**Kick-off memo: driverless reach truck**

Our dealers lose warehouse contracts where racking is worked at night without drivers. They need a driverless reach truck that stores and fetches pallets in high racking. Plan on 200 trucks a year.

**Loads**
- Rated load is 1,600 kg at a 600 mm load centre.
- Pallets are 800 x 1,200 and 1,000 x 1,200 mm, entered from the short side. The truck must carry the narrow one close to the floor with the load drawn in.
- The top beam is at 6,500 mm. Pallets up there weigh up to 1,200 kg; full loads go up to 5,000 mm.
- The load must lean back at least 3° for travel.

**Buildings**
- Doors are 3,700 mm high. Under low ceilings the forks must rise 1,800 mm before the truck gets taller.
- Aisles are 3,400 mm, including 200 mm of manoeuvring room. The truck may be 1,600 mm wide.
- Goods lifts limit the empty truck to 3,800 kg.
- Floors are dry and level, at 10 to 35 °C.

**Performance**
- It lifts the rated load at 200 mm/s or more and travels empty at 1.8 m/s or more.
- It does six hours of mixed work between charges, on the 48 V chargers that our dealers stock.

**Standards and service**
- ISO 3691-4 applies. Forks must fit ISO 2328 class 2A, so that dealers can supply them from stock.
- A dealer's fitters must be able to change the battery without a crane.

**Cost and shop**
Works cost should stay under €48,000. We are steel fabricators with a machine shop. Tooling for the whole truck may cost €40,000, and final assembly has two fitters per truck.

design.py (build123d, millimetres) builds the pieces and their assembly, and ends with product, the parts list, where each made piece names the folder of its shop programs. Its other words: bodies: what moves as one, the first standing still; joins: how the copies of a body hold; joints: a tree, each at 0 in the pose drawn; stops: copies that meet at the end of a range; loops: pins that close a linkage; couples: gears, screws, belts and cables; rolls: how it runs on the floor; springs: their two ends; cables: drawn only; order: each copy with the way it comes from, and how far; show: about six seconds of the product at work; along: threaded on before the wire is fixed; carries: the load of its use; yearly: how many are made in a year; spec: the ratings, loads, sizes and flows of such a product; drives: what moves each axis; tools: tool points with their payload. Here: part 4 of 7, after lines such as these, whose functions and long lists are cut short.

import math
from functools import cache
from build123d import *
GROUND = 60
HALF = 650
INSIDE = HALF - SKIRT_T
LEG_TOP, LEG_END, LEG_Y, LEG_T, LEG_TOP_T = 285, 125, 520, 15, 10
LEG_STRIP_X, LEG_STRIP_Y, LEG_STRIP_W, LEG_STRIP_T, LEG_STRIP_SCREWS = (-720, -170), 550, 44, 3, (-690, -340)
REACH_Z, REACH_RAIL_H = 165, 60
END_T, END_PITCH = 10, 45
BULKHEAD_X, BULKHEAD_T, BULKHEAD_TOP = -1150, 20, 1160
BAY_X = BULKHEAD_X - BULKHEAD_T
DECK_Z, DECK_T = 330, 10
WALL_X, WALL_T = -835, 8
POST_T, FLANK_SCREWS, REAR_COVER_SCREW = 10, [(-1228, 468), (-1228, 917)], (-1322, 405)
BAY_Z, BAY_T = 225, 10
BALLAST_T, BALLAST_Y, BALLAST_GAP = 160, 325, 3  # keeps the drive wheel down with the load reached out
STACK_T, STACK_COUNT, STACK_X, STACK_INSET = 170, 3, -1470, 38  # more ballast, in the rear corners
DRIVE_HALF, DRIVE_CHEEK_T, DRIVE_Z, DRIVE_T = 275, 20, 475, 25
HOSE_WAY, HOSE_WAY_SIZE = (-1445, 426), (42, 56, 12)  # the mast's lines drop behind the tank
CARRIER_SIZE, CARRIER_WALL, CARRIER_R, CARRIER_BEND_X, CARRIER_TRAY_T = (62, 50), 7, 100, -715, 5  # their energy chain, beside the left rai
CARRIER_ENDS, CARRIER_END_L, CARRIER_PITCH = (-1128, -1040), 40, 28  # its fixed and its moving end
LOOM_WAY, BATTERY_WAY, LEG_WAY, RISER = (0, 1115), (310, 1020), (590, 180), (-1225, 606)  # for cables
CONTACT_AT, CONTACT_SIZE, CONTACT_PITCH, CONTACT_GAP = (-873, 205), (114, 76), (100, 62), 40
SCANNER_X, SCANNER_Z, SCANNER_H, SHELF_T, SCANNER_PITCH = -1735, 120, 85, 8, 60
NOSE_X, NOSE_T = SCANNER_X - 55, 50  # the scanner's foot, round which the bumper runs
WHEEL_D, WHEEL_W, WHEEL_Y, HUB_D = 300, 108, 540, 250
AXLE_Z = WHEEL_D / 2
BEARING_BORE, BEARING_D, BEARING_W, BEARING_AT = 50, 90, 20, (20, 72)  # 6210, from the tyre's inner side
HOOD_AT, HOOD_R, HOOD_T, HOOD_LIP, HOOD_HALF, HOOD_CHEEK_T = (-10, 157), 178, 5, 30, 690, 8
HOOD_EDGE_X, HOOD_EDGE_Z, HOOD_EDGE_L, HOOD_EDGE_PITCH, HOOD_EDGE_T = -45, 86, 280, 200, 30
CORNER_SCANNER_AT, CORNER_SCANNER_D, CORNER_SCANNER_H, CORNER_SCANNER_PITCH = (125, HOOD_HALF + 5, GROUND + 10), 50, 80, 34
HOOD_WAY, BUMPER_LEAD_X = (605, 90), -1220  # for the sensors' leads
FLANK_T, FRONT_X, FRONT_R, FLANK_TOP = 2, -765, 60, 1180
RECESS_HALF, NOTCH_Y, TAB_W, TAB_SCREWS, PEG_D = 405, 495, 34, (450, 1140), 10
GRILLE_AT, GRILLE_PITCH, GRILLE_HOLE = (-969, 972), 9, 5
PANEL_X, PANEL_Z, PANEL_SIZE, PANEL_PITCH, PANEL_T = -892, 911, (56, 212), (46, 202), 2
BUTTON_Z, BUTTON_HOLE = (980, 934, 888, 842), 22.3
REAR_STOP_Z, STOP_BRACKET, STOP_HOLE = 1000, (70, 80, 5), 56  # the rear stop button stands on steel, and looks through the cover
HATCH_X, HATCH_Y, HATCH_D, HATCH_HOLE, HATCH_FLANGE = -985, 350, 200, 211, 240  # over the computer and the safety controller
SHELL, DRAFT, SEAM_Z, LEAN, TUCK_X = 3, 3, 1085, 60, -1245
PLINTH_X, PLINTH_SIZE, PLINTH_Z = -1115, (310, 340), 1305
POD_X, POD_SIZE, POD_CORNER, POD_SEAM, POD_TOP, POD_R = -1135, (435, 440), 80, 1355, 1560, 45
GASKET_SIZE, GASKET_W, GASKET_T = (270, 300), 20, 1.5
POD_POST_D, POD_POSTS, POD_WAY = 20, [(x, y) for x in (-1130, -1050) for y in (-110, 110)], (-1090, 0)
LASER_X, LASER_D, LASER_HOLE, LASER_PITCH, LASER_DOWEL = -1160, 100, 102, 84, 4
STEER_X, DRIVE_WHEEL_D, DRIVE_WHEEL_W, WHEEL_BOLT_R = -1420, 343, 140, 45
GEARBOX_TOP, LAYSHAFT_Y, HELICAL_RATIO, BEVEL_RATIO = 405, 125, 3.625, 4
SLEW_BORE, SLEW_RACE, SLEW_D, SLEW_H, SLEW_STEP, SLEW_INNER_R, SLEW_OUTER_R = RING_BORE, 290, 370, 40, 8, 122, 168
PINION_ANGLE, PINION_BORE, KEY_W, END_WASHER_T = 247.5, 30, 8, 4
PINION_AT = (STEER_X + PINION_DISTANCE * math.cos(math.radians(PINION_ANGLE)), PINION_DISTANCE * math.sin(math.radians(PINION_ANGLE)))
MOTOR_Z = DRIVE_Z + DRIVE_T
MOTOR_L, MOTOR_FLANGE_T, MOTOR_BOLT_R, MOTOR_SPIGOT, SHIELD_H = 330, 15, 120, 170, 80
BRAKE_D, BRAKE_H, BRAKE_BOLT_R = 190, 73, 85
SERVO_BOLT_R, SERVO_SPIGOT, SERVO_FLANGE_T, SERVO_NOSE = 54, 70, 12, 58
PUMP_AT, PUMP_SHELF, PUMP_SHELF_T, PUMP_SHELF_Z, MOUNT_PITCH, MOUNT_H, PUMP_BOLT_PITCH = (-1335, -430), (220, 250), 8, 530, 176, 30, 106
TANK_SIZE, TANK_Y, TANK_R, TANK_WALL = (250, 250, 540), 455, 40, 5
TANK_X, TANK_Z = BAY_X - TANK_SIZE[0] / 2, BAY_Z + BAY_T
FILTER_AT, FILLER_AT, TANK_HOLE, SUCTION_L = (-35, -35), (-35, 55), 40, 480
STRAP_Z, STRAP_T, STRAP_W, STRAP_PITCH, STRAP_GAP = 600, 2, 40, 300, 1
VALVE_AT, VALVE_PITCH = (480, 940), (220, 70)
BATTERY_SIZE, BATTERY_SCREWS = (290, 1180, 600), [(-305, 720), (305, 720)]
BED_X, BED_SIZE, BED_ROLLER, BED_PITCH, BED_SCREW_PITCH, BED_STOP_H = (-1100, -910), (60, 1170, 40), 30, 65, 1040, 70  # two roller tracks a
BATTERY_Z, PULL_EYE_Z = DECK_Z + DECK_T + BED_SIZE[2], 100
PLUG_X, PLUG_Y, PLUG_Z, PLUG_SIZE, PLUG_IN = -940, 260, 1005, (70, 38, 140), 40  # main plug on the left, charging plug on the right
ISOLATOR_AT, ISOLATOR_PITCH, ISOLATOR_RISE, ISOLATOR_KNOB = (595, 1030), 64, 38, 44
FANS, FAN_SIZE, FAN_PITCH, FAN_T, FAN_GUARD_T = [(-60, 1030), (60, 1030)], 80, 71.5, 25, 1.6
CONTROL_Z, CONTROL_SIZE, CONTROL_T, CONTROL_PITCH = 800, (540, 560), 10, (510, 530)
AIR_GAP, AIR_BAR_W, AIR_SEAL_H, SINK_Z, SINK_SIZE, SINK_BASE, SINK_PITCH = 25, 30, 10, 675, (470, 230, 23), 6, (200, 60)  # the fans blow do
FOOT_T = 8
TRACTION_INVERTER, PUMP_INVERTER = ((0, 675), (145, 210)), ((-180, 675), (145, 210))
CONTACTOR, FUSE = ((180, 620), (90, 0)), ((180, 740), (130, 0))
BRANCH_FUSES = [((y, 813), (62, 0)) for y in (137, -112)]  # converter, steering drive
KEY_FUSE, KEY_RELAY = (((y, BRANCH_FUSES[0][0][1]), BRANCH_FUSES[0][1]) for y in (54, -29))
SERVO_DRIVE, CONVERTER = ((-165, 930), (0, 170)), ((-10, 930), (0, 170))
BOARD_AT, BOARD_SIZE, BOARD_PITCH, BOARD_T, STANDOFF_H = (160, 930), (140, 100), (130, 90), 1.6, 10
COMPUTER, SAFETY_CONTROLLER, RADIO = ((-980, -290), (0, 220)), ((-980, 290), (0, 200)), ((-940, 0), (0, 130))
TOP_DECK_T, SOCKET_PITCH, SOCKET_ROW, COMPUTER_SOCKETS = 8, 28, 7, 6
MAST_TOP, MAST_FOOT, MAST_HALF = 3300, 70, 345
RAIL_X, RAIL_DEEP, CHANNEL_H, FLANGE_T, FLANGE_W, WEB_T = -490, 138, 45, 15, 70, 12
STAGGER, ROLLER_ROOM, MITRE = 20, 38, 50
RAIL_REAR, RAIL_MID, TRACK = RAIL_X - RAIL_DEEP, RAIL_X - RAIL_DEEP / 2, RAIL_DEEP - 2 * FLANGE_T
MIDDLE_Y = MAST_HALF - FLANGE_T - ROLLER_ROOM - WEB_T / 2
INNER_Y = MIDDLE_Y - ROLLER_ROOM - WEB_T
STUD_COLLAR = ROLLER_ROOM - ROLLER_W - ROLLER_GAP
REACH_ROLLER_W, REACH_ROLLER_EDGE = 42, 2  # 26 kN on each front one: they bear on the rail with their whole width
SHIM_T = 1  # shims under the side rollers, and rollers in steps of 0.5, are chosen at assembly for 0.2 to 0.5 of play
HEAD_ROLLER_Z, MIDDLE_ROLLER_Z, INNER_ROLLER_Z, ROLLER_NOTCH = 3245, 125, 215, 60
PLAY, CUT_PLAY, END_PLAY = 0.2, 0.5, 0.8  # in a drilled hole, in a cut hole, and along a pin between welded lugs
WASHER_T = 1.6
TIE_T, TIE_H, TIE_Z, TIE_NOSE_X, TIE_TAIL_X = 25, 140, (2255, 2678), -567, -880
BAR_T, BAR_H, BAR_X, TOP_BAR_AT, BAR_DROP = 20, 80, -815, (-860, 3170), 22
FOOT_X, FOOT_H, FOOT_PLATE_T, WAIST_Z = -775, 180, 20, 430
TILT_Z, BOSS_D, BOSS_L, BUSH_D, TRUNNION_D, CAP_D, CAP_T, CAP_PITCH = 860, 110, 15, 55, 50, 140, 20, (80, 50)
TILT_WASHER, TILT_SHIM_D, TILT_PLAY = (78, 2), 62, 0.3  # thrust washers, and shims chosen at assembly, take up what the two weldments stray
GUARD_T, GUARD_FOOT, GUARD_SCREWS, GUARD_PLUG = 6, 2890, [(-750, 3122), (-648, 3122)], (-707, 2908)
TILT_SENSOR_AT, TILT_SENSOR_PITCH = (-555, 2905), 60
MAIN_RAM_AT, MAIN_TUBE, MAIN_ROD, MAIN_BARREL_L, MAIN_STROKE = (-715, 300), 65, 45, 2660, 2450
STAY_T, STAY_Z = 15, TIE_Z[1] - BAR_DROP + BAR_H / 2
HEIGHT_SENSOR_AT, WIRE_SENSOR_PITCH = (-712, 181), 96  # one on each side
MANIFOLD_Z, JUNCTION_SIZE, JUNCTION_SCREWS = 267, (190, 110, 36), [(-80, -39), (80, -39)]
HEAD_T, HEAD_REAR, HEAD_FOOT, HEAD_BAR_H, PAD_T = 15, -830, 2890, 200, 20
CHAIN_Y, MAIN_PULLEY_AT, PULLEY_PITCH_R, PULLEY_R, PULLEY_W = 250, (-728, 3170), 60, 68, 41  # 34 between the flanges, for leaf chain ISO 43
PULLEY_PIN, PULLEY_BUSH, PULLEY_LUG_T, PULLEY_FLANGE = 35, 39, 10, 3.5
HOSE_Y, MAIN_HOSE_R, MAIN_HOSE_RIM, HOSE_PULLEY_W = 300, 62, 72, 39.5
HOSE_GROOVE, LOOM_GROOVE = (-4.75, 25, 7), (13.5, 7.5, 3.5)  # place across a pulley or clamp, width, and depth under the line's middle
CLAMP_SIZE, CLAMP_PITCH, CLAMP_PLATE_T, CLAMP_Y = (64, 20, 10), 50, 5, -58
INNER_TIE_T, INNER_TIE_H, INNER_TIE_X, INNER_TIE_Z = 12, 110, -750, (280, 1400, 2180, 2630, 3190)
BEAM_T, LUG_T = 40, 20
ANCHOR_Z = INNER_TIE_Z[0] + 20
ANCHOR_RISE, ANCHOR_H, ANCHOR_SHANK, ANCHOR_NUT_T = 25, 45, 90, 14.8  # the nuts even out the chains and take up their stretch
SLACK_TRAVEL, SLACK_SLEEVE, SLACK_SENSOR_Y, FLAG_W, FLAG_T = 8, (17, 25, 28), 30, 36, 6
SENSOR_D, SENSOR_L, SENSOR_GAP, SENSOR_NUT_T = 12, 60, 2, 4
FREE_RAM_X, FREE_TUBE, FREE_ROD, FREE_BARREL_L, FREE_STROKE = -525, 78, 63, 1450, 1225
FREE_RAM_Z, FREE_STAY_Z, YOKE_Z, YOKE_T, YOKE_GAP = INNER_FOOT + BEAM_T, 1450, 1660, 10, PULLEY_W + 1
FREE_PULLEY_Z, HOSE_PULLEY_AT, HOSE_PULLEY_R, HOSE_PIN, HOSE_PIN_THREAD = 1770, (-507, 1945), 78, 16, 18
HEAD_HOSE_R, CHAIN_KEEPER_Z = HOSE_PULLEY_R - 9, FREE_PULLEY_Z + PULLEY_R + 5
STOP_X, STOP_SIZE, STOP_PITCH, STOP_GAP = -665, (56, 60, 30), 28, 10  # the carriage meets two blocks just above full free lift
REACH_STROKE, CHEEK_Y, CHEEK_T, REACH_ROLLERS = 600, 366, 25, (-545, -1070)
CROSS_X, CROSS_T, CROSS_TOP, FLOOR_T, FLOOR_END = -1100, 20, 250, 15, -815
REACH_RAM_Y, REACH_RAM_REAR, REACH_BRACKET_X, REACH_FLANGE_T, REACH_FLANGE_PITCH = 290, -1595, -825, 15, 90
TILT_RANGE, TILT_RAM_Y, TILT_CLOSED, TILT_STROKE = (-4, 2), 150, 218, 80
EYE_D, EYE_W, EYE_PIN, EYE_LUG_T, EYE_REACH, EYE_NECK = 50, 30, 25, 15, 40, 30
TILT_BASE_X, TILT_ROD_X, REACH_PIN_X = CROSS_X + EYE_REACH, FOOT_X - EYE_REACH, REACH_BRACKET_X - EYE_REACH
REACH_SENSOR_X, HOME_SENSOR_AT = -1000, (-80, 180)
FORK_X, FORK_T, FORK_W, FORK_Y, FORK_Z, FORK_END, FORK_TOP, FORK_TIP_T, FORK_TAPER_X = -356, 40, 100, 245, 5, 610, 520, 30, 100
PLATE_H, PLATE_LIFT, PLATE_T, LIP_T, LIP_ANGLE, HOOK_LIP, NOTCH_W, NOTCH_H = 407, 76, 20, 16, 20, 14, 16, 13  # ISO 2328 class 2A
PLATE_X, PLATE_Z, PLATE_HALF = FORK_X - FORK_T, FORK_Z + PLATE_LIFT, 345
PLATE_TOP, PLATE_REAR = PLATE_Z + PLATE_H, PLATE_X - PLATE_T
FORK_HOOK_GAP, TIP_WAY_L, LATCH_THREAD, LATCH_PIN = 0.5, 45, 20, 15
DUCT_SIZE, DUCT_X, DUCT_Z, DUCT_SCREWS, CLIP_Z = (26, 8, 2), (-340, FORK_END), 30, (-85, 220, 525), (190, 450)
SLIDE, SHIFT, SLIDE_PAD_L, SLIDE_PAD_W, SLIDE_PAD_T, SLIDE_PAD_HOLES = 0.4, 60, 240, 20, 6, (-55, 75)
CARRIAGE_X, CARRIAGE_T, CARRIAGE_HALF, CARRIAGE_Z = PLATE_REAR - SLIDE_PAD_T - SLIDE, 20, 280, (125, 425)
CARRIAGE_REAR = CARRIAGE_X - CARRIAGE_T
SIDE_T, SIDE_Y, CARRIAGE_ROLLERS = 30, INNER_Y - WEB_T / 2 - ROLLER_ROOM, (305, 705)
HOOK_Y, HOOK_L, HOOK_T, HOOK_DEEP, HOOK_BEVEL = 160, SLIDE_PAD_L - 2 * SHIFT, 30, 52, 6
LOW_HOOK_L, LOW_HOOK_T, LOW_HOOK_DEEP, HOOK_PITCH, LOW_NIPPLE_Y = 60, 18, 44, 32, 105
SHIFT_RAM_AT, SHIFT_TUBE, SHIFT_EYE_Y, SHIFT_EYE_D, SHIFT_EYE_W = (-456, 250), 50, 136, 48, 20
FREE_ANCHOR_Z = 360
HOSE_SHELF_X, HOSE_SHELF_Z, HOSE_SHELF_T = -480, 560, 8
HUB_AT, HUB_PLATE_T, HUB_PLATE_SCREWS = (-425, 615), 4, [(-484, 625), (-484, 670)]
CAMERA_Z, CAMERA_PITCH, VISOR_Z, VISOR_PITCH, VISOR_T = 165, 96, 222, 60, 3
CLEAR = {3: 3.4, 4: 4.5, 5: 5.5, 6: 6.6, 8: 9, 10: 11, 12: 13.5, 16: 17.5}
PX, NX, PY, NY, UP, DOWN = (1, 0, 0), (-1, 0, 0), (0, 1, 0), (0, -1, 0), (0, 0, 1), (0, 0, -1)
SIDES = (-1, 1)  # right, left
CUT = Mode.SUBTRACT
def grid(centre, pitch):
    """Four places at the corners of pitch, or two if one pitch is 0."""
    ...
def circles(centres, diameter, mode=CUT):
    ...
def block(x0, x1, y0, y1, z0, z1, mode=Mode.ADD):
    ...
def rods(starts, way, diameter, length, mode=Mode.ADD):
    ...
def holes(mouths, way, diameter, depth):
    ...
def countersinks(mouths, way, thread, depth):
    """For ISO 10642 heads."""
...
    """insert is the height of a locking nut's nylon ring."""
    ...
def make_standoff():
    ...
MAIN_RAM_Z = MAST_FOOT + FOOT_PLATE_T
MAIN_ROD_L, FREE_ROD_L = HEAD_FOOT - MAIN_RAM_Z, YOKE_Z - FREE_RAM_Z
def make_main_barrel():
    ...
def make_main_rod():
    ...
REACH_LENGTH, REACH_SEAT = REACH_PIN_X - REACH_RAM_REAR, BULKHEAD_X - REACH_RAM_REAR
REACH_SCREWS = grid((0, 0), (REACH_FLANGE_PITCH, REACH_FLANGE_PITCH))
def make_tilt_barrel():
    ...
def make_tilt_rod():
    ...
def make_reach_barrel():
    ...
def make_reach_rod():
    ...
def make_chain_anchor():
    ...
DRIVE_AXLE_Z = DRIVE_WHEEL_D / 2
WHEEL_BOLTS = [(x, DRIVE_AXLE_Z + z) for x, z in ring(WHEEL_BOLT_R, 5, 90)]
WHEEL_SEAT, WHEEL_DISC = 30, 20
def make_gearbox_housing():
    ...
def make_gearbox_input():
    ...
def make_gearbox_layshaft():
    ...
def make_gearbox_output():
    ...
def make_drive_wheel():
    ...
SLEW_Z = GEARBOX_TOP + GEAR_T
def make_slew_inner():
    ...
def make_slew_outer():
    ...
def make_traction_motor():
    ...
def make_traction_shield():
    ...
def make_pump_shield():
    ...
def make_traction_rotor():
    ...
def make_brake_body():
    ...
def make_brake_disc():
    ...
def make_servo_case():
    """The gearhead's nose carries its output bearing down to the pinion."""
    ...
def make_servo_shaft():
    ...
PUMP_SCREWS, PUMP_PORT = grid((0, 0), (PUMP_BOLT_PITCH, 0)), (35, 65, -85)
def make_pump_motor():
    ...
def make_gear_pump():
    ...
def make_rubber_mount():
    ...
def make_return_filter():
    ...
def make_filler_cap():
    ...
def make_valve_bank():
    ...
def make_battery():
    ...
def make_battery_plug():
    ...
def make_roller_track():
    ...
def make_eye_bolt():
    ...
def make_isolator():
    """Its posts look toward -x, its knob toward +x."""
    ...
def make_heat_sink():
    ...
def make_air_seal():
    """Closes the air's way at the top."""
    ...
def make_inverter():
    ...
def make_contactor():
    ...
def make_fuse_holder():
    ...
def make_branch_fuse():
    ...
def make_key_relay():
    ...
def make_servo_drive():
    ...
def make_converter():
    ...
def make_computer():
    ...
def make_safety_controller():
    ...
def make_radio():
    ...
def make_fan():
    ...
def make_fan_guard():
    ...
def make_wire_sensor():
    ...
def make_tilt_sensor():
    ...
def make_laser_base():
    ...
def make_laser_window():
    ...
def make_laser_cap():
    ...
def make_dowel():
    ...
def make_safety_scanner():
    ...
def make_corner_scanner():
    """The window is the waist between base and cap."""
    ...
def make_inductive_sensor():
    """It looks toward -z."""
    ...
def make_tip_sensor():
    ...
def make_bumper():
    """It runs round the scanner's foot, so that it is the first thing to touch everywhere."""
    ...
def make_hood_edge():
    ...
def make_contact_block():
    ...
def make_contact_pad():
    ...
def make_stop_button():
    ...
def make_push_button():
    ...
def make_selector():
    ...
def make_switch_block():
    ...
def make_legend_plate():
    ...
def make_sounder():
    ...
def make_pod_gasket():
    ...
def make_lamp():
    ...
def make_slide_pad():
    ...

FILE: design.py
def make_grease_nipple():
    with BuildPart() as nipple:
        shank(6, 5.5)
        hexagon(7, 0, 3)
        turned([(0, 3), (4.5, 3), (4.5, 6), (6.5, 7), (6.5, 8), (3, 10.5), (0, 10.5)])
    return nipple.part


def clamp_half(seats):
    """Its split face is z = 0. A seat is its place, width and height, half a millimetre under the line that it grips."""
    long, high, thick = CLAMP_SIZE
    with BuildPart() as half:
        block(-long / 2, long / 2, -high / 2, high / 2, 0, thick)
        with BuildSketch(Plane.XZ):
            for at, wide, deep in seats:
                circles(grid((at, 0), (wide - deep, 0)), deep, Mode.ADD)
        extrude(amount=high / 2, both=True, mode=CUT)
        holes(grid((0, 0), (CLAMP_PITCH, 0)), UP, CLEAR[5], thick)
    return half.part


def make_twin_clamp():
    return clamp_half([(HOSE_GROOVE[0], 23.7, 11.5), (LOOM_GROOVE[0], 6.5, 6.5)])


def make_single_clamp():
    return clamp_half([(HOSE_GROOVE[0], 15.5, 15.5)])


def make_carrier_end():
    wide, high = CARRIER_SIZE
    with BuildPart() as end:
        block(-CARRIER_END_L / 2, CARRIER_END_L / 2, -wide / 2, wide / 2, 0, high)
        block(-CARRIER_END_L / 2, CARRIER_END_L / 2, CARRIER_WALL - wide / 2, wide / 2 - CARRIER_WALL, CARRIER_WALL, high, CUT)
        countersinks([(x, y, CARRIER_WALL) for x, y in grid((0, 0), (0, CARRIER_PITCH))], DOWN, 6, CARRIER_WALL)
    return end.part


def make_hatch_ring():
    with BuildPart() as rim:
        turned([(HATCH_D, -10), (HATCH_D + 10, -10), (HATCH_D + 10, 0), (HATCH_FLANGE, 0), (HATCH_FLANGE - 8, 4), (HATCH_D + 12, 4), (HATCH_D + 12, 1), (HATCH_D, 1)])
    return rim.part


def make_hatch_lid():
    with BuildPart() as lid:
        turned([(0, -8), (HATCH_D - 2, -8), (HATCH_D - PLAY, -7), (HATCH_D - PLAY, 1), (HATCH_D + 11, 1), (HATCH_D + 11, 4), (0, 4)])
        holes([(x, y, 4) for x, y in grid((0, 0), (0, HATCH_D / 2))], DOWN, 36, 9)  # for two fingers
    return lid.part


def make_flank_peg():
    with BuildPart() as peg:
        shank(6, WALL_T)
        turned([(0, 0), (PEG_D, 0), (PEG_D, FLANK_T + PLAY), (16, FLANK_T + PLAY), (18, FLANK_T + 1.2), (18, FLANK_T + 4), (0, FLANK_T + 4)])
        hexagon(4, FLANK_T + 4, -3, CUT)
    return peg.part


def make_fork_latch():
    depth = FORK_TOP - PLATE_TOP
    with BuildPart() as latch:
        turned([(0, 2 - NOTCH_H - depth), (LATCH_PIN, 2 - NOTCH_H - depth), (LATCH_PIN, 10 - depth), (LATCH_THREAD, 10 - depth), (LATCH_THREAD, 0),
                (25, 0), (25, 8), (10, 8), (10, 20), (24, 20), (24, 30, 3), (0, 30)])
    return latch.part


def make_cable_clip():
    with BuildPart() as clip:
        block(-8, 10, -6, 6, 0, 2)
        rods([(13, -6, 4.5)], PY, 9, 12)
        holes([(13, -6, 4.5)], PY, 6, 12)
        holes([(0, 0, 0)], UP, CLEAR[6], 2)
    return clip.part


def grommet(hole, panel):
    lip = hole + min(6, hole // 6)
    with BuildPart() as part:
        turned([(hole - 4, -2), (lip, -2), (lip, 0), (hole, 0), (hole, panel), (lip, panel), (lip, panel + 2), (hole - 4, panel + 2)])
    return part.part


def make_hose_grommet():
    with BuildPart() as part:
        for grow, start, length, mode in ((2.5, -2, 2, Mode.ADD), (0, 0, BAY_T, Mode.ADD), (2.5, BAY_T, 2, Mode.ADD), (-2, -2, BAY_T + 4, CUT)):
            with BuildSketch(Plane.XY.offset(start)):
                RectangleRounded(HOSE_WAY_SIZE[0] + 2 * grow, HOSE_WAY_SIZE[1] + 2 * grow, HOSE_WAY_SIZE[2] + grow)
            extrude(amount=length, mode=mode)
    return part.part


def make_sensor_hub():
    with BuildPart() as hub:
        with BuildSketch():
            RectangleRounded(56, 44, 6)
            circles([(0, 0)], CLEAR[6])
        extrude(amount=24)
    return hub.part


def make_junction():
    """The hose manifold, and the junction box of the same size."""
    with BuildPart() as box:
        with BuildSketch():
            RectangleRounded(*JUNCTION_SIZE[:2], 4)
            circles(JUNCTION_SCREWS, CLEAR[8])
        extrude(amount=JUNCTION_SIZE[2])
    return box.part


# Places that several copies share


def outward(x, y, z):
    """Right and left places y from the middle, with their z pointing outward."""
    return [toward((x, s * y, z), (0, s, 0), PX) for s in SIDES]


def inward(x, y, z):
    return [toward((x, s * y, z), (0, -s, 0), PX) for s in SIDES]


def flipped(y, z, thickness):
    """A flat plate drawn on the left, and the same plate turned over on the right."""
    return [toward((0, -y, z + thickness), DOWN, PX), Pos(0, y, z)]


def on_wall(x, place):
    """On a face that looks to the rear."""
    return toward((x, *place), NX, NY)


def on_flank(x, z, y=HALF):
    return toward((x, -y, z), NY, PX)


def spot(place, *point):
    return (place * Pos(*point)).position


def screws(places, spots, z):
    return [place * Pos(x, y, z) for place in places for x, y in spots]


WHEELS = outward(0, WHEEL_Y, AXLE_Z)
STEER = Pos(STEER_X, 0, 0)
MOTOR = Pos(STEER_X, 0, MOTOR_Z)
SERVO = Pos(*PINION_AT, MOTOR_Z)
PINION_TURN = Rot(0, 0, PINION_ANGLE + 180)
PUMP = Pos(*PUMP_AT, PUMP_SHELF_Z + MOUNT_H)
TANK_TOP = Vector(TANK_X, TANK_Y, TANK_Z + TANK_SIZE[2])
CONTROL_X = BAY_X - AIR_GAP - CONTROL_T
BOARD = on_wall(CONTROL_X, BOARD_AT)
HEAT_SINK = toward((BAY_X - AIR_GAP, 0, SINK_Z), PX, PY)
PLUGS = outward(PLUG_X, PLUG_Y, PLUG_Z)
ISOLATOR = toward((BULKHEAD_X, *ISOLATOR_AT), PX, PY)
HOOD_EDGES = outward(HOOD_EDGE_X, HOOD_HALF, HOOD_EDGE_Z)
CORNER_SCANNERS = [Pos(CORNER_SCANNER_AT[0], s * CORNER_SCANNER_AT[1], CORNER_SCANNER_AT[2]) for s in SIDES]
CARRIER_BRACKETS = [Pos(x, CARRIER_Y, z) for x, z in zip(CARRIER_ENDS, CARRIER_SEATS)]
CONTACTS = on_flank(*CONTACT_AT)
BUTTONS = [on_flank(PANEL_X, z, HALF + PANEL_T) for z in BUTTON_Z]
STOPS = [BUTTONS[0], toward((PANEL_X, HALF, BUTTON_Z[0]), PY, PX), REAR_STOP]
STOP_PANELS = (PANEL_T, FLANK_T, STOP_BRACKET[2])
REAR_SCREWS = [*outward(REAR_COVER_SCREW[0], HALF - FLANK_T, REAR_COVER_SCREW[1]), *(place * Pos(0, 0, SHELL) for place in REAR_FIXINGS)]
CAPS = outward(RAIL_MID, CHEEK_Y + CHEEK_T, TILT_Z)
REACH_STUDS = [place for x in REACH_ROLLERS for place in outward(x, CHEEK_Y + CHEEK_T, REACH_Z)]
# middle head, middle foot, inner foot, carriage
MAST_STUDS = [*inward(RAIL_MID, MIDDLE_Y - WEB_T / 2, HEAD_ROLLER_Z), *outward(RAIL_MID, MIDDLE_Y + WEB_T / 2, MIDDLE_ROLLER_Z),
              *outward(RAIL_MID - STAGGER, INNER_Y + WEB_T / 2, INNER_ROLLER_Z), *(place for z in CARRIAGE_ROLLERS for place in outward(RAIL_MID, SIDE_Y, z))]
HEAD_STUDS = inward(RAIL_MID - STAGGER, MAST_HALF - FLANGE_T, HEAD_ROLLER_Z)
# on the studs' collars, each with its side roller's axis across the travel
MAST_ROLLER_SEATS = [place * Pos(0, 0, STUD_COLLAR) for place in (*MAST_STUDS, *HEAD_STUDS)]
REACH_ROLLER_SEATS = [place * Location((0, 0, REACH_COLLAR), (0, 0, 90)) for place in REACH_STUDS]
ROLLERS = [*MAST_ROLLER_SEATS, *(place * Pos(0, 0, REACH_EXTRA) for place in REACH_ROLLER_SEATS)]  # one mast roller's width from each roller's outer face
REACH_RAM = toward((REACH_RAM_REAR, REACH_RAM_Y, REACH_Z), PX, UP)
TILT_RAMS = [toward((TILT_BASE_X, s * TILT_RAM_Y, REACH_Z), PX, UP) for s in SIDES]
# x and y of each cylinder pin, and the way that its lugs point: reach rod, tilt bases, tilt rods
EYES = [(REACH_PIN_X, REACH_RAM_Y, NX), *((TILT_BASE_X, s * TILT_RAM_Y, PX) for s in SIDES), *((TILT_ROD_X, s * TILT_RAM_Y, NX) for s in SIDES)]
EYE_PINS = [toward((x, y - math.copysign(EYE_HALF, y), REACH_Z), PY if y > 0 else NY, PX) for x, y, _ in EYES]
MAIN_RAMS = [Location((MAIN_RAM_AT[0], s * MAIN_RAM_AT[1], MAIN_RAM_Z), (0, 0, 90 - 90 * s)) for s in SIDES]
FREE_RAM = Pos(FREE_RAM_X, 0, FREE_RAM_Z)
MAIN_PINS = outward(MAIN_PULLEY_AT[0], MAIN_PIN_Y, MAIN_PULLEY_AT[1])
YOKE_PIN = toward((FREE_RAM_X, -YOKE_HALF, FREE_PULLEY_Z), PY, PX)
CHAIN_PULLEYS = [*outward(MAIN_PULLEY_AT[0], CHAIN_Y - PULLEY_W / 2, MAIN_PULLEY_AT[1]), toward((FREE_RAM_X, -PULLEY_W / 2, FREE_PULLEY_Z), PY, PX)]
HEAD_PULLEY = on_flank(*HOSE_PULLEY_AT, YOKE_HALF)
# the top of each anchor's plate, and its thickness: outer mast, inner foot, ram beam, carriage
ANCHORS = [*(((CHAIN_REAR, s * CHAIN_Y, STAY_Z + STAY_T), STAY_T) for s in SIDES), *(((CHAIN_FRONT, s * CHAIN_Y, ANCHOR_Z + LUG_T), LUG_T) for s in SIDES),
           ((FREE_RAM_X - PULLEY_PITCH_R, 0, FREE_RAM_Z), BEAM_T), ((FREE_RAM_X + PULLEY_PITCH_R, 0, FREE_ANCHOR_Z + LUG_T), LUG_T)]
SPRUNG = {1: 0, 2: 180, 6: 0}  # the sprung anchors, and the turn that brings each one's flag under its sensor
SPRING_SEATS = [Location(Vector(ANCHORS[k - 1][0]) - Vector(0, 0, ANCHORS[k - 1][1] + SLACK_SLEEVE[2]), (0, 0, turn)) for k, turn in SPRUNG.items()]
ANCHOR_HEADS = [Vector(point) + Vector(0, 0, SLACK_TRAVEL if k in SPRUNG else ANCHOR_RISE) for k, (point, _) in enumerate(ANCHORS, 1)]
ANCHOR_NUTS = [toward(Vector(point) - Vector(0, 0, t + (SLACK_SLEEVE[2] + FLAG_T) * (k in SPRUNG)), DOWN, PY) for k, (point, t) in enumerate(ANCHORS, 1)]
LOCK_NUTS = [nut * Pos(0, 0, ANCHOR_NUT_T) if k in SPRUNG else toward(point, UP, PY) for k, ((point, _), nut) in enumerate(zip(ANCHORS, ANCHOR_NUTS), 1)]
SLACK_SENSORS = [place * Pos(0, SLACK_SENSOR_Y, SENSOR_GAP) for place in SPRING_SEATS]
HOME_SENSOR = toward((BULKHEAD_X + SENSOR_GAP, *HOME_SENSOR_AT), PX, PY)
# each inductive sensor, the distance from its face to its plate, and the plate's thickness
SENSOR_SEATS = [*((place, SLACK_SLEEVE[2] - SENSOR_GAP, ANCHORS[k - 1][1]) for place, k in zip(SLACK_SENSORS, SPRUNG)), (HOME_SENSOR, CROSS_X - CROSS_T - BULKHEAD_X - SENSOR_GAP, CROSS_T)]
WIRE_SENSORS = [Pos(REACH_SENSOR_X, 0, MAST_FOOT + FLOOR_T), *(Location((HEIGHT_SENSOR_AT[0], s * HEIGHT_SENSOR_AT[1], MAIN_RAM_Z), (0, 0, 90 - 90 * s)) for s in SIDES)]
TILT_SENSOR = on_flank(*TILT_SENSOR_AT, MAST_HALF)
SHIFT_RAM = toward((SHIFT_RAM_AT[0], -SHIFT_EYE_Y, SHIFT_RAM_AT[1]), PY, PX)
SHIFT_STUDS = [on_wall(SHIFT_SHOULDER, (s * SHIFT_EYE_Y, SHIFT_RAM_AT[1])) for s in SIDES]
SENSOR_HUB = on_flank(*HUB_AT, SIDE_Y + HUB_PLATE_T)
HOOK_SEAT_Z = CARRIAGE_Z[1] + SLIDE_PAD_T
# on the carriage plate: under the upper hooks, inside their lips, and behind the fork plate at the top and the foot
SLIDE_PADS = [toward((x, s * HOOK_Y, z), way, (0, s * turn, 0)) for x, z, way, turn in (
    (CARRIAGE_X - CARRIAGE_T / 2, CARRIAGE_Z[1], UP, -1), (CARRIAGE_REAR, PAD_Z[0], NX, 1), *((CARRIAGE_X, z, PX, 1) for z in PAD_Z)) for s in SIDES]
NIPPLES = [*(Pos(PLATE_REAR + NIPPLE_X, s * HOOK_Y, HOOK_SEAT_Z + HOOK_T) for s in SIDES), *(toward((PLATE_X, s * LOW_NIPPLE_Y, PAD_Z[1]), PX) for s in SIDES)]
CARRIAGE_STOPS = inward(STOP_X, INNER_TIE_Y - INNER_TIE_T, STOP_Z)
HOSE_KEEPER = on_flank(*HOSE_KEEPER_AT, YOKE_HALF)
# hose clamps, right and left: on the ram stays, on the inner chain lugs; then on the free ram's stay and on the carriage
CLAMPS = [*(toward((x, s * HOSE_Y, z + CLAMP_SIZE[1] / 2), NX, (0, s, 0)) for x, z in ((HOSE_REAR, STAY_Z + STAY_T), (HOSE_FRONT, ANCHOR_Z)) for s in SIDES),
          toward((HOSE_PULLEY_AT[0] - HEAD_HOSE_R, CLAMP_Y, FREE_STAY_Z + CLAMP_SIZE[1] / 2), NX, NY),
          toward((HOSE_SHELF_X + HOSE_SHELF_T + CLAMP_SIZE[2], CLAMP_Y, HOSE_SHELF_Z), PX, NY)]
SINGLE_CLAMPS, TWIN_CLAMPS = (0, 2), (1, 3, 4, 5)
MANIFOLD, JUNCTION_BOX = on_wall(FOOT_X, (0, MANIFOLD_Z)), toward((FOOT_X, 0, sum(FOOT_BARS_Z) - MANIFOLD_Z), NX, PY)
FORK_INSIDE = FORK_Y - FORK_W / 2
CLIPS = [toward((CLIP_X, s * FORK_INSIDE, z), (0, -s, 0), PX) for s in SIDES for z in CLIP_Z]
CAMERA = toward((PLATE_X, 0, CAMERA_Z), PX, PY)

if __name__ == "__main__":
    leg_plate, leg_top, rail_end, hood_cheek, hood_segment = make_leg_plate(), make_leg_top(), make_rail_end(), make_hood_cheek(), make_hood_segment()
    cover_post, pod_post, drive_cheek, bay_floor, corner_ballast = make_cover_post(), make_pod_post(), make_drive_cheek(), make_bay_floor(), make_corner_ballast()
    leg_strip, cover_lug, carriage_gusset, inductive_sensor = make_leg_strip(), make_cover_lug(), make_carriage_gusset(), make_inductive_sensor()
    reach_roller, reach_race = make_roller(REACH_ROLLER_W, REACH_ROLLER_EDGE), make_roller_race(REACH_ROLLER_W)
    anchor_flag, anchor_spring, anchor_sleeve = make_anchor_flag(), make_anchor_spring(), sleeve(*SLACK_SLEEVE)
    tilt_washer, tilt_shim = sleeve(TRUNNION_D + PLAY, *TILT_WASHER), sleeve(TRUNNION_D + PLAY, TILT_SHIM_D, TILT_SHIM_T)
    scanner_lug, flank_pad, air_bar, flank_peg, hatch_ring, hatch_lid = make_scanner_lug(), make_flank_pad(), make_air_bar(), make_flank_peg(), make_hatch_ring(), make_hatch_lid()
    pump_shelf_leg, stub_axle, wheel_hub, tyre, spacer, axle_nut = make_pump_shelf_leg(), make_stub_axle(), make_wheel_hub(), make_tyre(), make_bearing_spacer(), make_axle_nut()
    bearing_inner, bearing_outer, rubber_mount, inverter, standoff = make_bearing_inner(), make_bearing_outer(), make_rubber_mount(), make_inverter(), make_standoff()
    roller_track, battery_plug, branch_fuse, fan, fan_guard, dowel = make_roller_track(), make_battery_plug(), make_branch_fuse(), make_fan(), make_fan_guard(), make_dowel()
    hood_edge, corner_scanner, contact_pad, lamp, carrier_end = make_hood_edge(), make_corner_scanner(), make_contact_pad(), make_lamp(), make_carrier_end()
    stop_button, push_button, switch_block, legend_plate = make_stop_button(), make_push_button(), make_switch_block(), make_legend_plate()
    reach_cheek, reach_stud, rail_head, roller_stud, head_stud = make_reach_cheek(), make_reach_stud(), make_rail_head(), make_roller_stud(), make_head_stud()
    roller, roller_race, thrust_housing, thrust_roller, shim = make_roller(), make_roller_race(), make_thrust_housing(), make_thrust_roller(), sleeve(22, 32, SHIM_T)
    cylinder_lug, cylinder_pin, small_clip, large_clip = make_cylinder_lug(), make_cylinder_pin(), circlip(EYE_PIN), circlip(PULLEY_PIN)
    tilt_barrel, tilt_rod, main_barrel, main_rod, wire_sensor = make_tilt_barrel(), make_tilt_rod(), make_main_barrel(), make_main_rod(), make_wire_sensor()
    trunnion, boss, trunnion_bush, tie_plate = make_trunnion(), make_trunnion_boss(), make_trunnion_bush(), make_tie_plate()
    tie_bar, foot_bar, foot_side, ram_stay, pulley_guard = make_tie_bar(), make_foot_bar(), make_foot_side(), make_ram_stay(), make_pulley_guard()
    inner_tie, inner_lug, carriage_stop, clamp_plate = make_inner_tie(), make_inner_chain_lug(), make_carriage_stop(), make_clamp_plate()
    single_clamp, twin_clamp, nipple = make_single_clamp(), make_twin_clamp(), make_grease_nipple()
    head_plate, pulley_lug, ram_pad, main_pin, yoke_plate = make_head_plate(), make_pulley_lug(), make_ram_pad(), make_main_pin(), make_yoke_plate()
    chain_pulley, hose_pulley, pulley_bush, anchor, slide_pad = make_chain_pulley(), make_hose_pulley(), make_pulley_bush(), make_chain_anchor(), make_slide_pad()

    carriage_side, upper_hook, lower_hook, backrest_post, backrest_bar = make_carriage_side(), make_upper_hook(), make_lower_hook(), make_backrest_post(), make_backrest_bar()
    fork_tip, tip_sensor, fork_latch, cable_duct, cable_clip = make_fork_tip(), make_tip_sensor(), make_fork_latch(), make_cable_duct(), make_cable_clip()
    cover_washer, duct_spacer = sleeve(6.4, 18, WASHER_T), sleeve(6.4, 10, DUCT_SIZE[1] - DUCT_SIZE[2])
    hood_grommet, leg_grommet, loom_grommet = grommet(16, HOOD_T), grommet(40, BULKHEAD_T), grommet(50, BULKHEAD_T)

    assembly = Compound(children=[
        Location() * make_skirt(),  # Skirt-1
        crosswise(BAY_X) * make_bulkhead(),  # Bulkhead-1
        *[place * leg_plate for place in pair(LEG_Y, LEG_T)],  # Leg plate
        *[place * leg_top for place in flipped(LEG_Y, LEG_TOP - LEG_TOP_T, LEG_TOP_T)],  # Leg top
        toward((0, -LEG_Y, REACH_Z), PY, PX) * make_reach_rail_right(),  # Reach rail right-1
        toward((0, LEG_Y, REACH_Z), NY, PX) * make_reach_rail_left(),  # Reach rail left-1
        lengthwise(REACH_RAIL_H - LEG_Y) * make_hood_right(),  # Hood right-1
        lengthwise(LEG_Y - REACH_RAIL_H) * make_hood_left(),  # Hood left-1
        *[place * hood_cheek for place in pair(HOOD_HALF - HOOD_CHEEK_T, HOOD_CHEEK_T)],  # Hood cheek
        *[place * hood_segment for place in pair(LEG_Y - REACH_RAIL_H, HOOD_T)],  # Hood segment
        *[place * Pos(0, 0, -SHELF_T) * scanner_lug for place in CORNER_SCANNERS],  # Scanner lug
        Pos(0, 0, DECK_Z) * make_battery_deck(),  # Battery deck-1
        Location((sum(BED_X) / 2, (BATTERY_SIZE[1] + BAR_T) / 2, DECK_Z + DECK_T + BED_STOP_H / 2), (0, 0, 90)) * make_battery_stop(),  # Battery stop-1
        Pos(0, 0, GROUND) * make_carrier_tray(),  # Carrier tray-1
        *[Pos(BAY_X - AIR_GAP / 2, s * CONTROL_PITCH[0] / 2, CONTROL_Z) * air_bar for s in SIDES],  # Air bar
        crosswise(WALL_X - WALL_T) * make_front_wall(),  # Front wall-1
        Pos(0, 0, SEAM_Z - TOP_DECK_T) * make_top_deck(),  # Top deck-1
        *[place * cover_post for place in pair(INSIDE, POST_T)],  # Cover post
        *[toward((x, s * (INSIDE + POST_T), z), (0, s, 0)) * flank_pad for s in SIDES for x, z in FLANK_SCREWS],  # Flank pad
        BOW * make_cover_bow(),  # Cover bow-1
        REAR_STOP * Pos(0, 0, -STOP_BRACKET[2]) * make_stop_bracket(),  # Stop bracket-1
        *[place * cover_lug for place in COVER_LUGS],  # Cover lug
        *[Pos(x, y, SEAM_Z) * pod_post for x, y in POD_POSTS],  # Pod post
        *[place * drive_cheek for place in pair(DRIVE_HALF - DRIVE_CHEEK_T, DRIVE_CHEEK_T)],  # Drive cheek
        *[place * bay_floor for place in flipped(0, BAY_Z, BAY_T)],  # Bay floor
        flipped(0, BAY_Z - BALLAST_T, BALLAST_T)[0] * make_ballast_right(),  # Ballast right-1
        Pos(0, 0, BAY_Z - BALLAST_T) * make_ballast_left(),  # Ballast left-1
        *[place * corner_ballast for k in range(STACK_COUNT) for place in flipped(0, BAY_Z + BAY_T + k * STACK_T, STACK_T)],  # Corner ballast
        Pos(STEER_X, 0, DRIVE_Z) * make_drive_plate(),  # Drive plate-1
        Pos(0, 0, SCANNER_Z - NOSE_T) * make_scanner_foot(),  # Scanner foot-1
        Pos(0, 0, SCANNER_Z + SCANNER_H) * make_scanner_shelf(),  # Scanner shelf-1
        *[Pos(*PUMP_AT, TANK_Z) * place * pump_shelf_leg for place in pair(PUMP_SHELF[1] / 2 - PUMP_SHELF_T - 5, PUMP_SHELF_T)],  # Pump shelf leg
        Pos(*PUMP_AT, PUMP_SHELF_Z - PUMP_SHELF_T) * make_pump_shelf(),  # Pump shelf-1
        *[toward((LEG_END, s * LEG_Y, REACH_Z), PX, (0, -s, 0)) * rail_end for s in SIDES],  # Rail end
        *[toward((LEG_END + END_T, s * (LEG_Y - FLANGE_T / 2), z), PX) * button_screw(6, 25) for s in SIDES for z in END_SCREWS],  # Rail end screw
        *[Pos(0, s * LEG_STRIP_Y, LEG_TOP) * leg_strip for s in SIDES],  # Leg strip
        *[Pos(x, s * LEG_STRIP_Y, LEG_TOP + LEG_STRIP_T) * button_screw(6, 12) for s in SIDES for x in LEG_STRIP_SCREWS],  # Leg strip screw

        *[place * stub_axle for place in WHEELS],  # Stub axle
        *[place * wheel_hub for place in WHEELS],  # Wheel hub
        *[place * tyre for place in WHEELS],  # Load tyre
        *[place * Pos(0, 0, z) * bearing_inner for z in BEARING_AT for place in WHEELS],  # Wheel bearing inner
        *[place * Pos(0, 0, z) * bearing_outer for z in BEARING_AT for place in WHEELS],  # Wheel bearing outer
        *[place * Pos(0, 0, BEARING_AT[0] + BEARING_W) * spacer for place in WHEELS],  # Bearing spacer
        *[place * Pos(0, 0, AXLE_NUT_Z) * axle_nut for place in WHEELS],  # Axle nut
        *[place * sunk_screw(10, 45) for place in screws(inward(0, LEG_Y - FLANGE_T, AXLE_Z), AXLE_BOLTS, 0)],  # Axle screw

        STEER * make_gearbox_housing(),  # Gearbox housing-1
        STEER * make_gearbox_input(),  # Gearbox input-1
        STEER * Pos(0, LAYSHAFT_Y, 0) * make_gearbox_layshaft(),  # Gearbox layshaft-1
        STEER * make_gearbox_output(),  # Gearbox output-1
        toward((STEER_X, 0, DRIVE_AXLE_Z), PY, PX) * make_drive_wheel(),  # Drive wheel-1
        *[toward((STEER_X + x, WHEEL_SEAT - WHEEL_DISC, z), NY) * hex_bolt(12, 40) for x, z in WHEEL_BOLTS],  # Wheel bolt
        Location((STEER_X, 0, GEARBOX_TOP), (0, 0, RING_PHASE)) * make_ring_gear(),  # Ring gear-1
        Pos(STEER_X, 0, SLEW_Z) * make_slew_inner(),  # Slewing bearing inner-1
        Pos(STEER_X, 0, SLEW_Z) * make_slew_outer(),  # Slewing bearing outer-1
        *[place * cap_screw(12, 70) for place in screws([STEER], GEAR_SCREWS, SLEW_Z + SLEW_H - 13)],  # Ring gear screw
        *[place * hex_bolt(12, 45) for place in screws([MOTOR], SLEW_SCREWS, 0)],  # Slewing screw
        MOTOR * make_traction_motor(),  # Traction motor-1
        MOTOR * Pos(0, 0, MOTOR_L - SHIELD_H) * make_traction_shield(),  # Traction end shield-1
        MOTOR * make_traction_rotor(),  # Traction rotor-1
        *[place * cap_screw(12, 35) for place in screws([MOTOR], MOTOR_SCREWS, MOTOR_FLANGE_T)],  # Motor screw
        MOTOR * Pos(0, 0, MOTOR_L) * make_brake_body(),  # Brake body-1
        MOTOR * Pos(0, 0, MOTOR_L) * make_brake_disc(),  # Brake disc-1
        *[place * cap_screw(8, 90) for place in screws([MOTOR], BRAKE_SCREWS, MOTOR_L + BRAKE_H)],  # Brake screw
        SERVO * make_servo_case(),  # Steering motor-1
        SERVO * PINION_TURN * make_servo_shaft(),  # Steering shaft-1
        *[place * cap_screw(8, 30) for place in screws([SERVO], SERVO_SCREWS, SERVO_FLANGE_T)],  # Steering motor screw
        Pos(*PINION_AT, GEARBOX_TOP) * PINION_TURN * make_pinion(),  # Steering pinion-1
        toward((*PINION_AT, GEARBOX_TOP), DOWN) * sleeve(11, 40, END_WASHER_T),  # Pinion washer-1
        toward((*PINION_AT, GEARBOX_TOP - END_WASHER_T), DOWN) * hex_bolt(10, 25),  # Pinion screw-1

        *[place * rubber_mount for place in screws([PUMP], MOUNTS, -MOUNT_H)],  # Rubber mount
        PUMP * make_pump_motor(),  # Pump motor-1
        PUMP * Pos(0, 0, MOTOR_L - SHIELD_H) * make_pump_shield(),  # Pump end shield-1
        PUMP * make_gear_pump(),  # Gear pump-1
        *[place * Rot(180, 0, 0) * cap_screw(10, 35) for place in screws([PUMP], PUMP_SCREWS, -15)],  # Pump screw
        *[place * cap_screw(8, 25) for place in screws([PUMP], MOUNTS, MOTOR_FLANGE_T)],  # Mount screw
        Pos(TANK_X, TANK_Y, TANK_Z + TANK_SIZE[2] / 2) * make_tank(),  # Oil tank-1
        Pos(TANK_TOP + Vector(FILTER_AT)) * make_return_filter(),  # Return filter-1
        Pos(TANK_TOP + Vector(FILLER_AT)) * make_filler_cap(),  # Filler cap-1
        Pos(BAY_X, TANK_Y, STRAP_Z) * make_tank_strap(),  # Tank strap-1
        *[on_wall(BAY_X - STRAP_GAP - STRAP_T, p) * cap_screw(8, 16) for p in grid((TANK_Y, STRAP_Z), (STRAP_PITCH, 0))],  # Strap screw
        on_wall(BAY_X, VALVE_AT) * make_valve_bank(),  # Valve bank-1
        *[on_wall(BAY_X - FOOT_T, p) * cap_screw(8, 25) for p in grid(VALVE_AT, VALVE_PITCH)],  # Valve screw
        REACH_RAM * make_reach_barrel(),  # Reach cylinder barrel-1
        REACH_RAM * make_reach_rod(),  # Reach cylinder rod-1
        *[place * hex_bolt(12, 30) for place in screws([REACH_RAM], REACH_SCREWS, REACH_SEAT + REACH_FLANGE_T)],  # Reach cylinder screw

        *[Pos(x, 0, DECK_Z + DECK_T) * roller_track for x in BED_X],  # Roller track
        *[Pos(x, y, DECK_Z + DECK_T + 4) * cap_screw(8, 12) for x, y in BED_SCREWS],  # Track screw
        Pos(BULKHEAD_X, 0, BATTERY_Z) * make_battery(),  # Battery-1
        on_flank(BULKHEAD_X + BATTERY_SIZE[0] / 2, BATTERY_Z + PULL_EYE_Z, BATTERY_SIZE[1] / 2) * make_eye_bolt(),  # Pulling eye-1
        *[place * battery_plug for place in PLUGS],  # Battery plug
        ISOLATOR * make_isolator(),  # Isolator-1
        *[place * cap_screw(6, 20) for place in screws([ISOLATOR], grid((0, 0), (0, ISOLATOR_PITCH)), FOOT_T)],  # Isolator screw
        *[on_wall(BAY_X, p) * hex_bolt(12, 40) for p in BATTERY_SCREWS],  # Battery screw
        crosswise(CONTROL_X) * make_control_plate(),  # Control plate-1
        HEAT_SINK * make_heat_sink(),  # Heat sink-1
        *[place * cap_screw(6, 12) for place in screws([HEAT_SINK], grid((0, 0), SINK_PITCH), SINK_BASE)],  # Heat sink screw
        Pos(BAY_X - AIR_GAP / 2, 0, CONTROL_Z + (CONTROL_SIZE[1] - AIR_SEAL_H) / 2) * make_air_seal(),  # Air seal-1
        *[on_wall(CONTROL_X, p) * cap_screw(8, 25) for p in grid((0, CONTROL_Z), CONTROL_PITCH)],  # Control plate screw
        *[on_wall(CONTROL_X, unit[0]) * inverter for unit in (TRACTION_INVERTER, PUMP_INVERTER)],  # Inverter
        on_wall(CONTROL_X, CONTACTOR[0]) * make_contactor(),  # Main contactor-1
        on_wall(CONTROL_X, FUSE[0]) * make_fuse_holder(),  # Main fuse-1
        *[on_wall(CONTROL_X, unit[0]) * branch_fuse for unit in BRANCH_FUSES],  # Branch fuse
        on_wall(CONTROL_X, KEY_FUSE[0]) * branch_fuse,  # Key fuse-1
        on_wall(CONTROL_X, KEY_RELAY[0]) * make_key_relay(),  # Key relay-1
        on_wall(CONTROL_X, SERVO_DRIVE[0]) * make_servo_drive(),  # Steering drive-1
        on_wall(CONTROL_X, CONVERTER[0]) * make_converter(),  # Converter-1
        *[on_wall(CONTROL_X - FOOT_T, p) * cap_screw(6, 16) for unit in CONTROL_UNITS for p in grid(*unit)],  # Controller screw
        *[place * standoff for place in screws([BOARD], grid((0, 0), BOARD_PITCH), 0)],  # Standoff
        BOARD * Pos(0, 0, STANDOFF_H) * make_valve_board(),  # Valve driver board-1
        *[place * cap_screw(3, 6) for place in screws([BOARD], grid((0, 0), BOARD_PITCH), STANDOFF_H + BOARD_T)],  # Board screw
        *[toward((BULKHEAD_X, *at), PX, PY) * fan for at in FANS],  # Fan
        *[toward((BULKHEAD_X + FAN_T, *at), PX, PY) * fan_guard for at in FANS],  # Fan guard
        *[toward((BULKHEAD_X + FAN_T + FAN_GUARD_T, *p), PX) * cap_screw(4, 35) for p in FAN_SCREWS],  # Fan screw
        Pos(*COMPUTER[0], SEAM_Z) * make_computer(),  # Navigation computer-1
        Location((*SAFETY_CONTROLLER[0], SEAM_Z), (0, 0, 180)) * make_safety_controller(),  # Safety controller-1
        Pos(*RADIO[0], SEAM_Z) * make_radio(),  # Radio-1
        *[Pos(*p, SEAM_Z + FOOT_T) * cap_screw(6, 16) for unit in (COMPUTER, SAFETY_CONTROLLER, RADIO) for p in grid(*unit)],  # Deck screw
        Pos(SCANNER_X, 0, SCANNER_Z) * make_safety_scanner(),  # Safety scanner-1
        *[toward((*p, SCANNER_Z - NOSE_T), DOWN) * cap_screw(6, 60) for p in grid((SCANNER_X, 0), (0, SCANNER_PITCH))],  # Scanner screw
        Location() * make_bumper(),  # Bumper-1
        *[toward(Vector(point) + Vector(way) * FOOT_T, way) * cap_screw(6, 20) for point, way in BUMPER_FIXINGS],  # Bumper screw
        *[place * hood_edge for place in HOOD_EDGES],  # Hood safety edge
        *[place * cap_screw(5, 12) for place in screws(HOOD_EDGES, grid((0, 0), (HOOD_EDGE_PITCH, 0)), 4)],  # Safety edge screw
        *[place * corner_scanner for place in CORNER_SCANNERS],  # Corner scanner
        *[place * Rot(180, 0, 0) * sunk_screw(4, 16) for place in screws(CORNER_SCANNERS, grid((0, 0), (CORNER_SCANNER_PITCH, 0)), -SHELF_T)],  # Corner scanner screw
        CONTACTS * make_contact_block(),  # Charging block-1
        *[CONTACTS * Pos(s * CONTACT_GAP / 2, 0, 0) * contact_pad for s in SIDES],  # Charging contact
        *[place * button_screw(5, 12) for place in screws([CONTACTS], grid((0, 0), CONTACT_PITCH), 3)],  # Charging block screw

        *[toward((HOOD_AT[0] - HOOD_R, s * HOOD_WAY[0], HOOD_WAY[1]), PX) * hood_grommet for s in SIDES],  # Hood grommet
        *[toward((BAY_X, s * LEG_WAY[0], LEG_WAY[1]), PX) * leg_grommet for s in SIDES],  # Leg grommet
        *[toward((BAY_X, *way), PX) * loom_grommet for way in LOOM_WAYS],  # Loom grommet
        Pos(*HOSE_WAY, BAY_Z) * make_hose_grommet(),  # Hose grommet-1
        *[place * carrier_end for place in CARRIER_BRACKETS],  # Carrier end
        *[place * sunk_screw(6, 12) for place in screws(CARRIER_BRACKETS, grid((0, 0), (0, CARRIER_PITCH)), CARRIER_WALL)],  # Carrier screw
        Location() * make_rear_cover(),  # Rear cover-1
        *[place * cover_washer for place in REAR_SCREWS],  # Rear cover washer
        *[place * Pos(0, 0, WASHER_T) * button_screw(6, 12) for place in REAR_SCREWS],  # Rear cover screw
        Location() * make_top_cover(),  # Top cover-1
        *[toward(point, TOP_WAY, PY) * sleeve(HATCH_HOLE, HATCH_FLANGE, GASKET_T) for point in HATCHES],  # Hatch gasket
        *[toward(point + TOP_WAY * GASKET_T, TOP_WAY, PY) * hatch_ring for point in HATCHES],  # Hatch ring
        *[toward(point + TOP_WAY * GASKET_T, TOP_WAY, PY) * hatch_lid for point in HATCHES],  # Hatch lid
        *[toward(point + way * SHELL, way) * cover_washer for point, way in (*TOP_FIXINGS, *POD_FIXINGS)],  # Cover washer
        *[toward(point + way * (SHELL + WASHER_T), way) * button_screw(6, 16) for point, way in TOP_FIXINGS],  # Top cover screw
        Location() * make_flank_right(),  # Flank right-1
        Location() * make_flank_left(),  # Flank left-1
        *[toward((x, s * HALF, z), (0, s, 0)) * button_screw(6, 16) for s in SIDES for x, z in FLANK_SCREWS],  # Flank screw
        *[toward((WALL_X, s * TAB_Y, TAB_SCREWS[0]), PX) * flank_peg for s in SIDES],  # Flank peg
        *[toward((WALL_X + FLANK_T, s * TAB_Y, TAB_SCREWS[1]), PX) * button_screw(6, 10) for s in SIDES],  # Flank tab screw
        on_flank(PANEL_X, PANEL_Z) * make_button_panel(),  # Button panel-1
        *[on_flank(x, z, HALF + PANEL_T) * button_screw(4, 10) for x, z in PANEL_SCREWS],  # Panel screw
        *[toward((x, FLANK_T - HALF, z), PY) * hex_nut(4, 7, 3.2, 1.8) for x, z in PANEL_SCREWS],  # Panel nut
        *[place * legend_plate for place in STOPS],  # Legend plate
        *[place * Pos(0, 0, 1) * stop_button for place in STOPS],  # Stop button
        BUTTONS[1] * make_selector(),  # Mode selector-1
        *[place * push_button for place in BUTTONS[2:]],  # Push button
        *[place * Pos(0, 0, -t) * switch_block for place, t in (*zip(STOPS, STOP_PANELS), *((place, PANEL_T) for place in BUTTONS[1:]))],  # Switch block
        toward((GRILLE_AT[0], FLANK_T - HALF, GRILLE_AT[1]), PY) * make_sounder(),  # Sounder-1
        Pos(PLINTH_X, 0, PLINTH_Z) * make_pod_gasket(),  # Pod gasket-1
        toward(POD_AT, DOWN, PX) * make_pod_tray(),  # Pod tray-1
        Location() * make_pod_frame(),  # Pod frame-1
        *[Pos(x, y, POD_TOP - SHELL) * sunk_screw(6, 20) for x, y in POD_POSTS],  # Pod frame screw
        Pos(POD_AT) * make_pod(),  # Pod-1
        *[toward(point + way * (SHELL + WASHER_T), way) * button_screw(6, 12) for point, way in POD_FIXINGS],  # Pod screw
        *[toward(point, way) * lamp for point, way in LAMPS],  # Status lamp
        *[toward(point - way * SHELL, -way) * hex_nut(12, 18, 6) for point, way in LAMPS],  # Lamp nut
        Pos(LASER_X, 0, LASER_Z) * make_laser_base(),  # Laser base-1
        Pos(LASER_X, 0, LASER_Z) * make_laser_window(),  # Laser window-1
        Pos(LASER_X, 0, LASER_Z) * make_laser_cap(),  # Laser cap-1
        *[Pos(x, y, LASER_Z + FOOT_T) * cap_screw(6, 16) for x, y in LASER_SCREWS],  # Laser screw
        *[Pos(x, y, POD_FRAME_Z) * dowel for x, y in LASER_DOWELS],  # Laser dowel

        *[place * reach_cheek for place in pair(CHEEK_Y, CHEEK_T)],  # Reach cheek
        crosswise(CROSS_X - CROSS_T) * make_reach_cross_plate(),  # Reach cross plate-1
        Pos(0, 0, MAST_FOOT) * make_reach_floor(),  # Reach floor-1
        crosswise(REACH_BRACKET_X) * make_reach_bracket(),  # Reach bracket-1
        Pos(0, 0, CROSS_TOP) * make_carrier_shelf(),  # Carrier shelf-1
        *[place * reach_stud for place in REACH_STUDS],  # Reach stud
        *[toward((x, y + s * (EYE_HALF - EYE_LUG_T), REACH_Z), (0, s, 0), way) * cylinder_lug for x, y, way in EYES for s in SIDES],  # Cylinder lug
        *[place * cylinder_pin for place in EYE_PINS],  # Cylinder pin
        *[place * Pos(0, 0, EYE_GRIP) * small_clip for place in EYE_PINS],  # Cylinder pin circlip
        *[place * tilt_barrel for place in TILT_RAMS],  # Tilt cylinder barrel
        *[place * tilt_rod for place in TILT_RAMS],  # Tilt cylinder rod
        *[place * trunnion for place in CAPS],  # Trunnion
        *[place * hex_bolt(12, 40) for place in screws(CAPS, grid((0, 0), CAP_PITCH), CAP_T)],  # Trunnion screw
        *[place * tilt_washer for place in outward(RAIL_MID, MAST_HALF + BOSS_L + TILT_PLAY, TILT_Z)],  # Trunnion washer
        *[place * tilt_shim for place in inward(RAIL_MID, CHEEK_Y, TILT_Z)],  # Trunnion shim
        HOME_SENSOR * inductive_sensor,  # Reach home sensor-1

        *[place * wire_sensor for place in WIRE_SENSORS],  # Draw-wire sensor
        *[place * cap_screw(6, 20) for place in screws(WIRE_SENSORS, grid((0, 0), (0, WIRE_SENSOR_PITCH)), FOOT_T)],  # Wire sensor screw

        Pos(RAIL_MID, -MAST_HALF, 0) * make_outer_rail_right(),  # Outer rail right-1
        Location((RAIL_MID, MAST_HALF, 0), (0, 0, 180)) * make_outer_rail_left(),  # Outer rail left-1
        *[Pos(0, 0, z) * place * tie_plate for z in TIE_Z for place in pair(MAST_HALF, TIE_T)],  # Tie plate
        Pos(0, 0, TOP_TIE_Z) * lengthwise(-MAST_HALF) * make_top_tie_plate_right(),  # Top tie plate right-1
        Pos(0, 0, TOP_TIE_Z) * lengthwise(MAST_HALF + TIE_T) * make_top_tie_plate_left(),  # Top tie plate left-1
        *[Pos(x - BAR_T / 2, 0, z) * tie_bar for x, z in (*((BAR_X, z - BAR_DROP) for z in TIE_Z), TOP_BAR_AT)],  # Tie bar
        *[Pos(0, 0, z) * place * foot_side for z in (MAST_FOOT, WAIST_Z) for place in pair(MAST_HALF, BOSS_L)],  # Foot side
        *[Location((FOOT_X + BAR_T / 2, 0, z), (turn, 0, 0)) * foot_bar for z, turn in zip(FOOT_BARS_Z, (0, 180))],  # Foot bar
        Pos(0, 0, MAST_FOOT) * make_foot_plate(),  # Foot plate-1
        *[place * ram_stay for place in flipped(0, STAY_Z, STAY_T)],  # Ram stay
        *[place * boss for place in outward(RAIL_MID, MAST_HALF, TILT_Z)],  # Trunnion boss
        *[place * trunnion_bush for place in outward(RAIL_MID, MAST_HALF, TILT_Z)],  # Trunnion bush
        *[place * rail_head for place in pair(MAST_HALF - FLANGE_T, FLANGE_T)],  # Rail head
        *[place * head_stud for place in HEAD_STUDS],  # Head stud
        *[place * cap_screw(16, 35) for place in outward(RAIL_MID - STAGGER, MAST_HALF + TIE_T - HEAD_SCREW_SINK, HEAD_ROLLER_Z)],  # Head stud screw
        *[place * pulley_guard for place in pair(MAST_HALF - GUARD_T, GUARD_T)],  # Pulley guard
        *[toward((x, s * (MAST_HALF + TIE_T), z), (0, s, 0)) * hex_bolt(5, 30) for s in SIDES for x, z in GUARD_SCREWS],  # Guard screw
        *[place * button_screw(6, 6) for place in outward(GUARD_PLUG[0], MAST_HALF, GUARD_PLUG[1])],  # Guard plug
        MANIFOLD * make_junction(),  # Hose manifold-1
        JUNCTION_BOX * make_junction(),  # Mast junction box-1
        *[place * cap_screw(8, 50) for place in screws([MANIFOLD, JUNCTION_BOX], JUNCTION_SCREWS, JUNCTION_SIZE[2])],  # Manifold screw
        TILT_SENSOR * make_tilt_sensor(),  # Tilt sensor-1
        *[place * cap_screw(5, 25) for place in screws([TILT_SENSOR], grid((0, 0), (TILT_SENSOR_PITCH, 0)), 14)],  # Tilt sensor screw
        *[place * main_barrel for place in MAIN_RAMS],  # Main ram barrel
        *[place * main_rod for place in MAIN_RAMS],  # Main ram rod
        *[place * Pos(0, 0, -FOOT_PLATE_T) * Rot(180, 0, 0) * hex_bolt(16, 45) for place in MAIN_RAMS],  # Main ram foot screw
        *[place * Pos(0, 0, MAIN_ROD_L + PAD_T) * cap_screw(16, 45) for place in MAIN_RAMS],  # Main ram head screw

        Pos(RAIL_MID - STAGGER, -MIDDLE_Y, 0) * make_middle_rail_right(),  # Middle rail right-1
        Pos(RAIL_MID - STAGGER, MIDDLE_Y, 0) * make_middle_rail_left(),  # Middle rail left-1
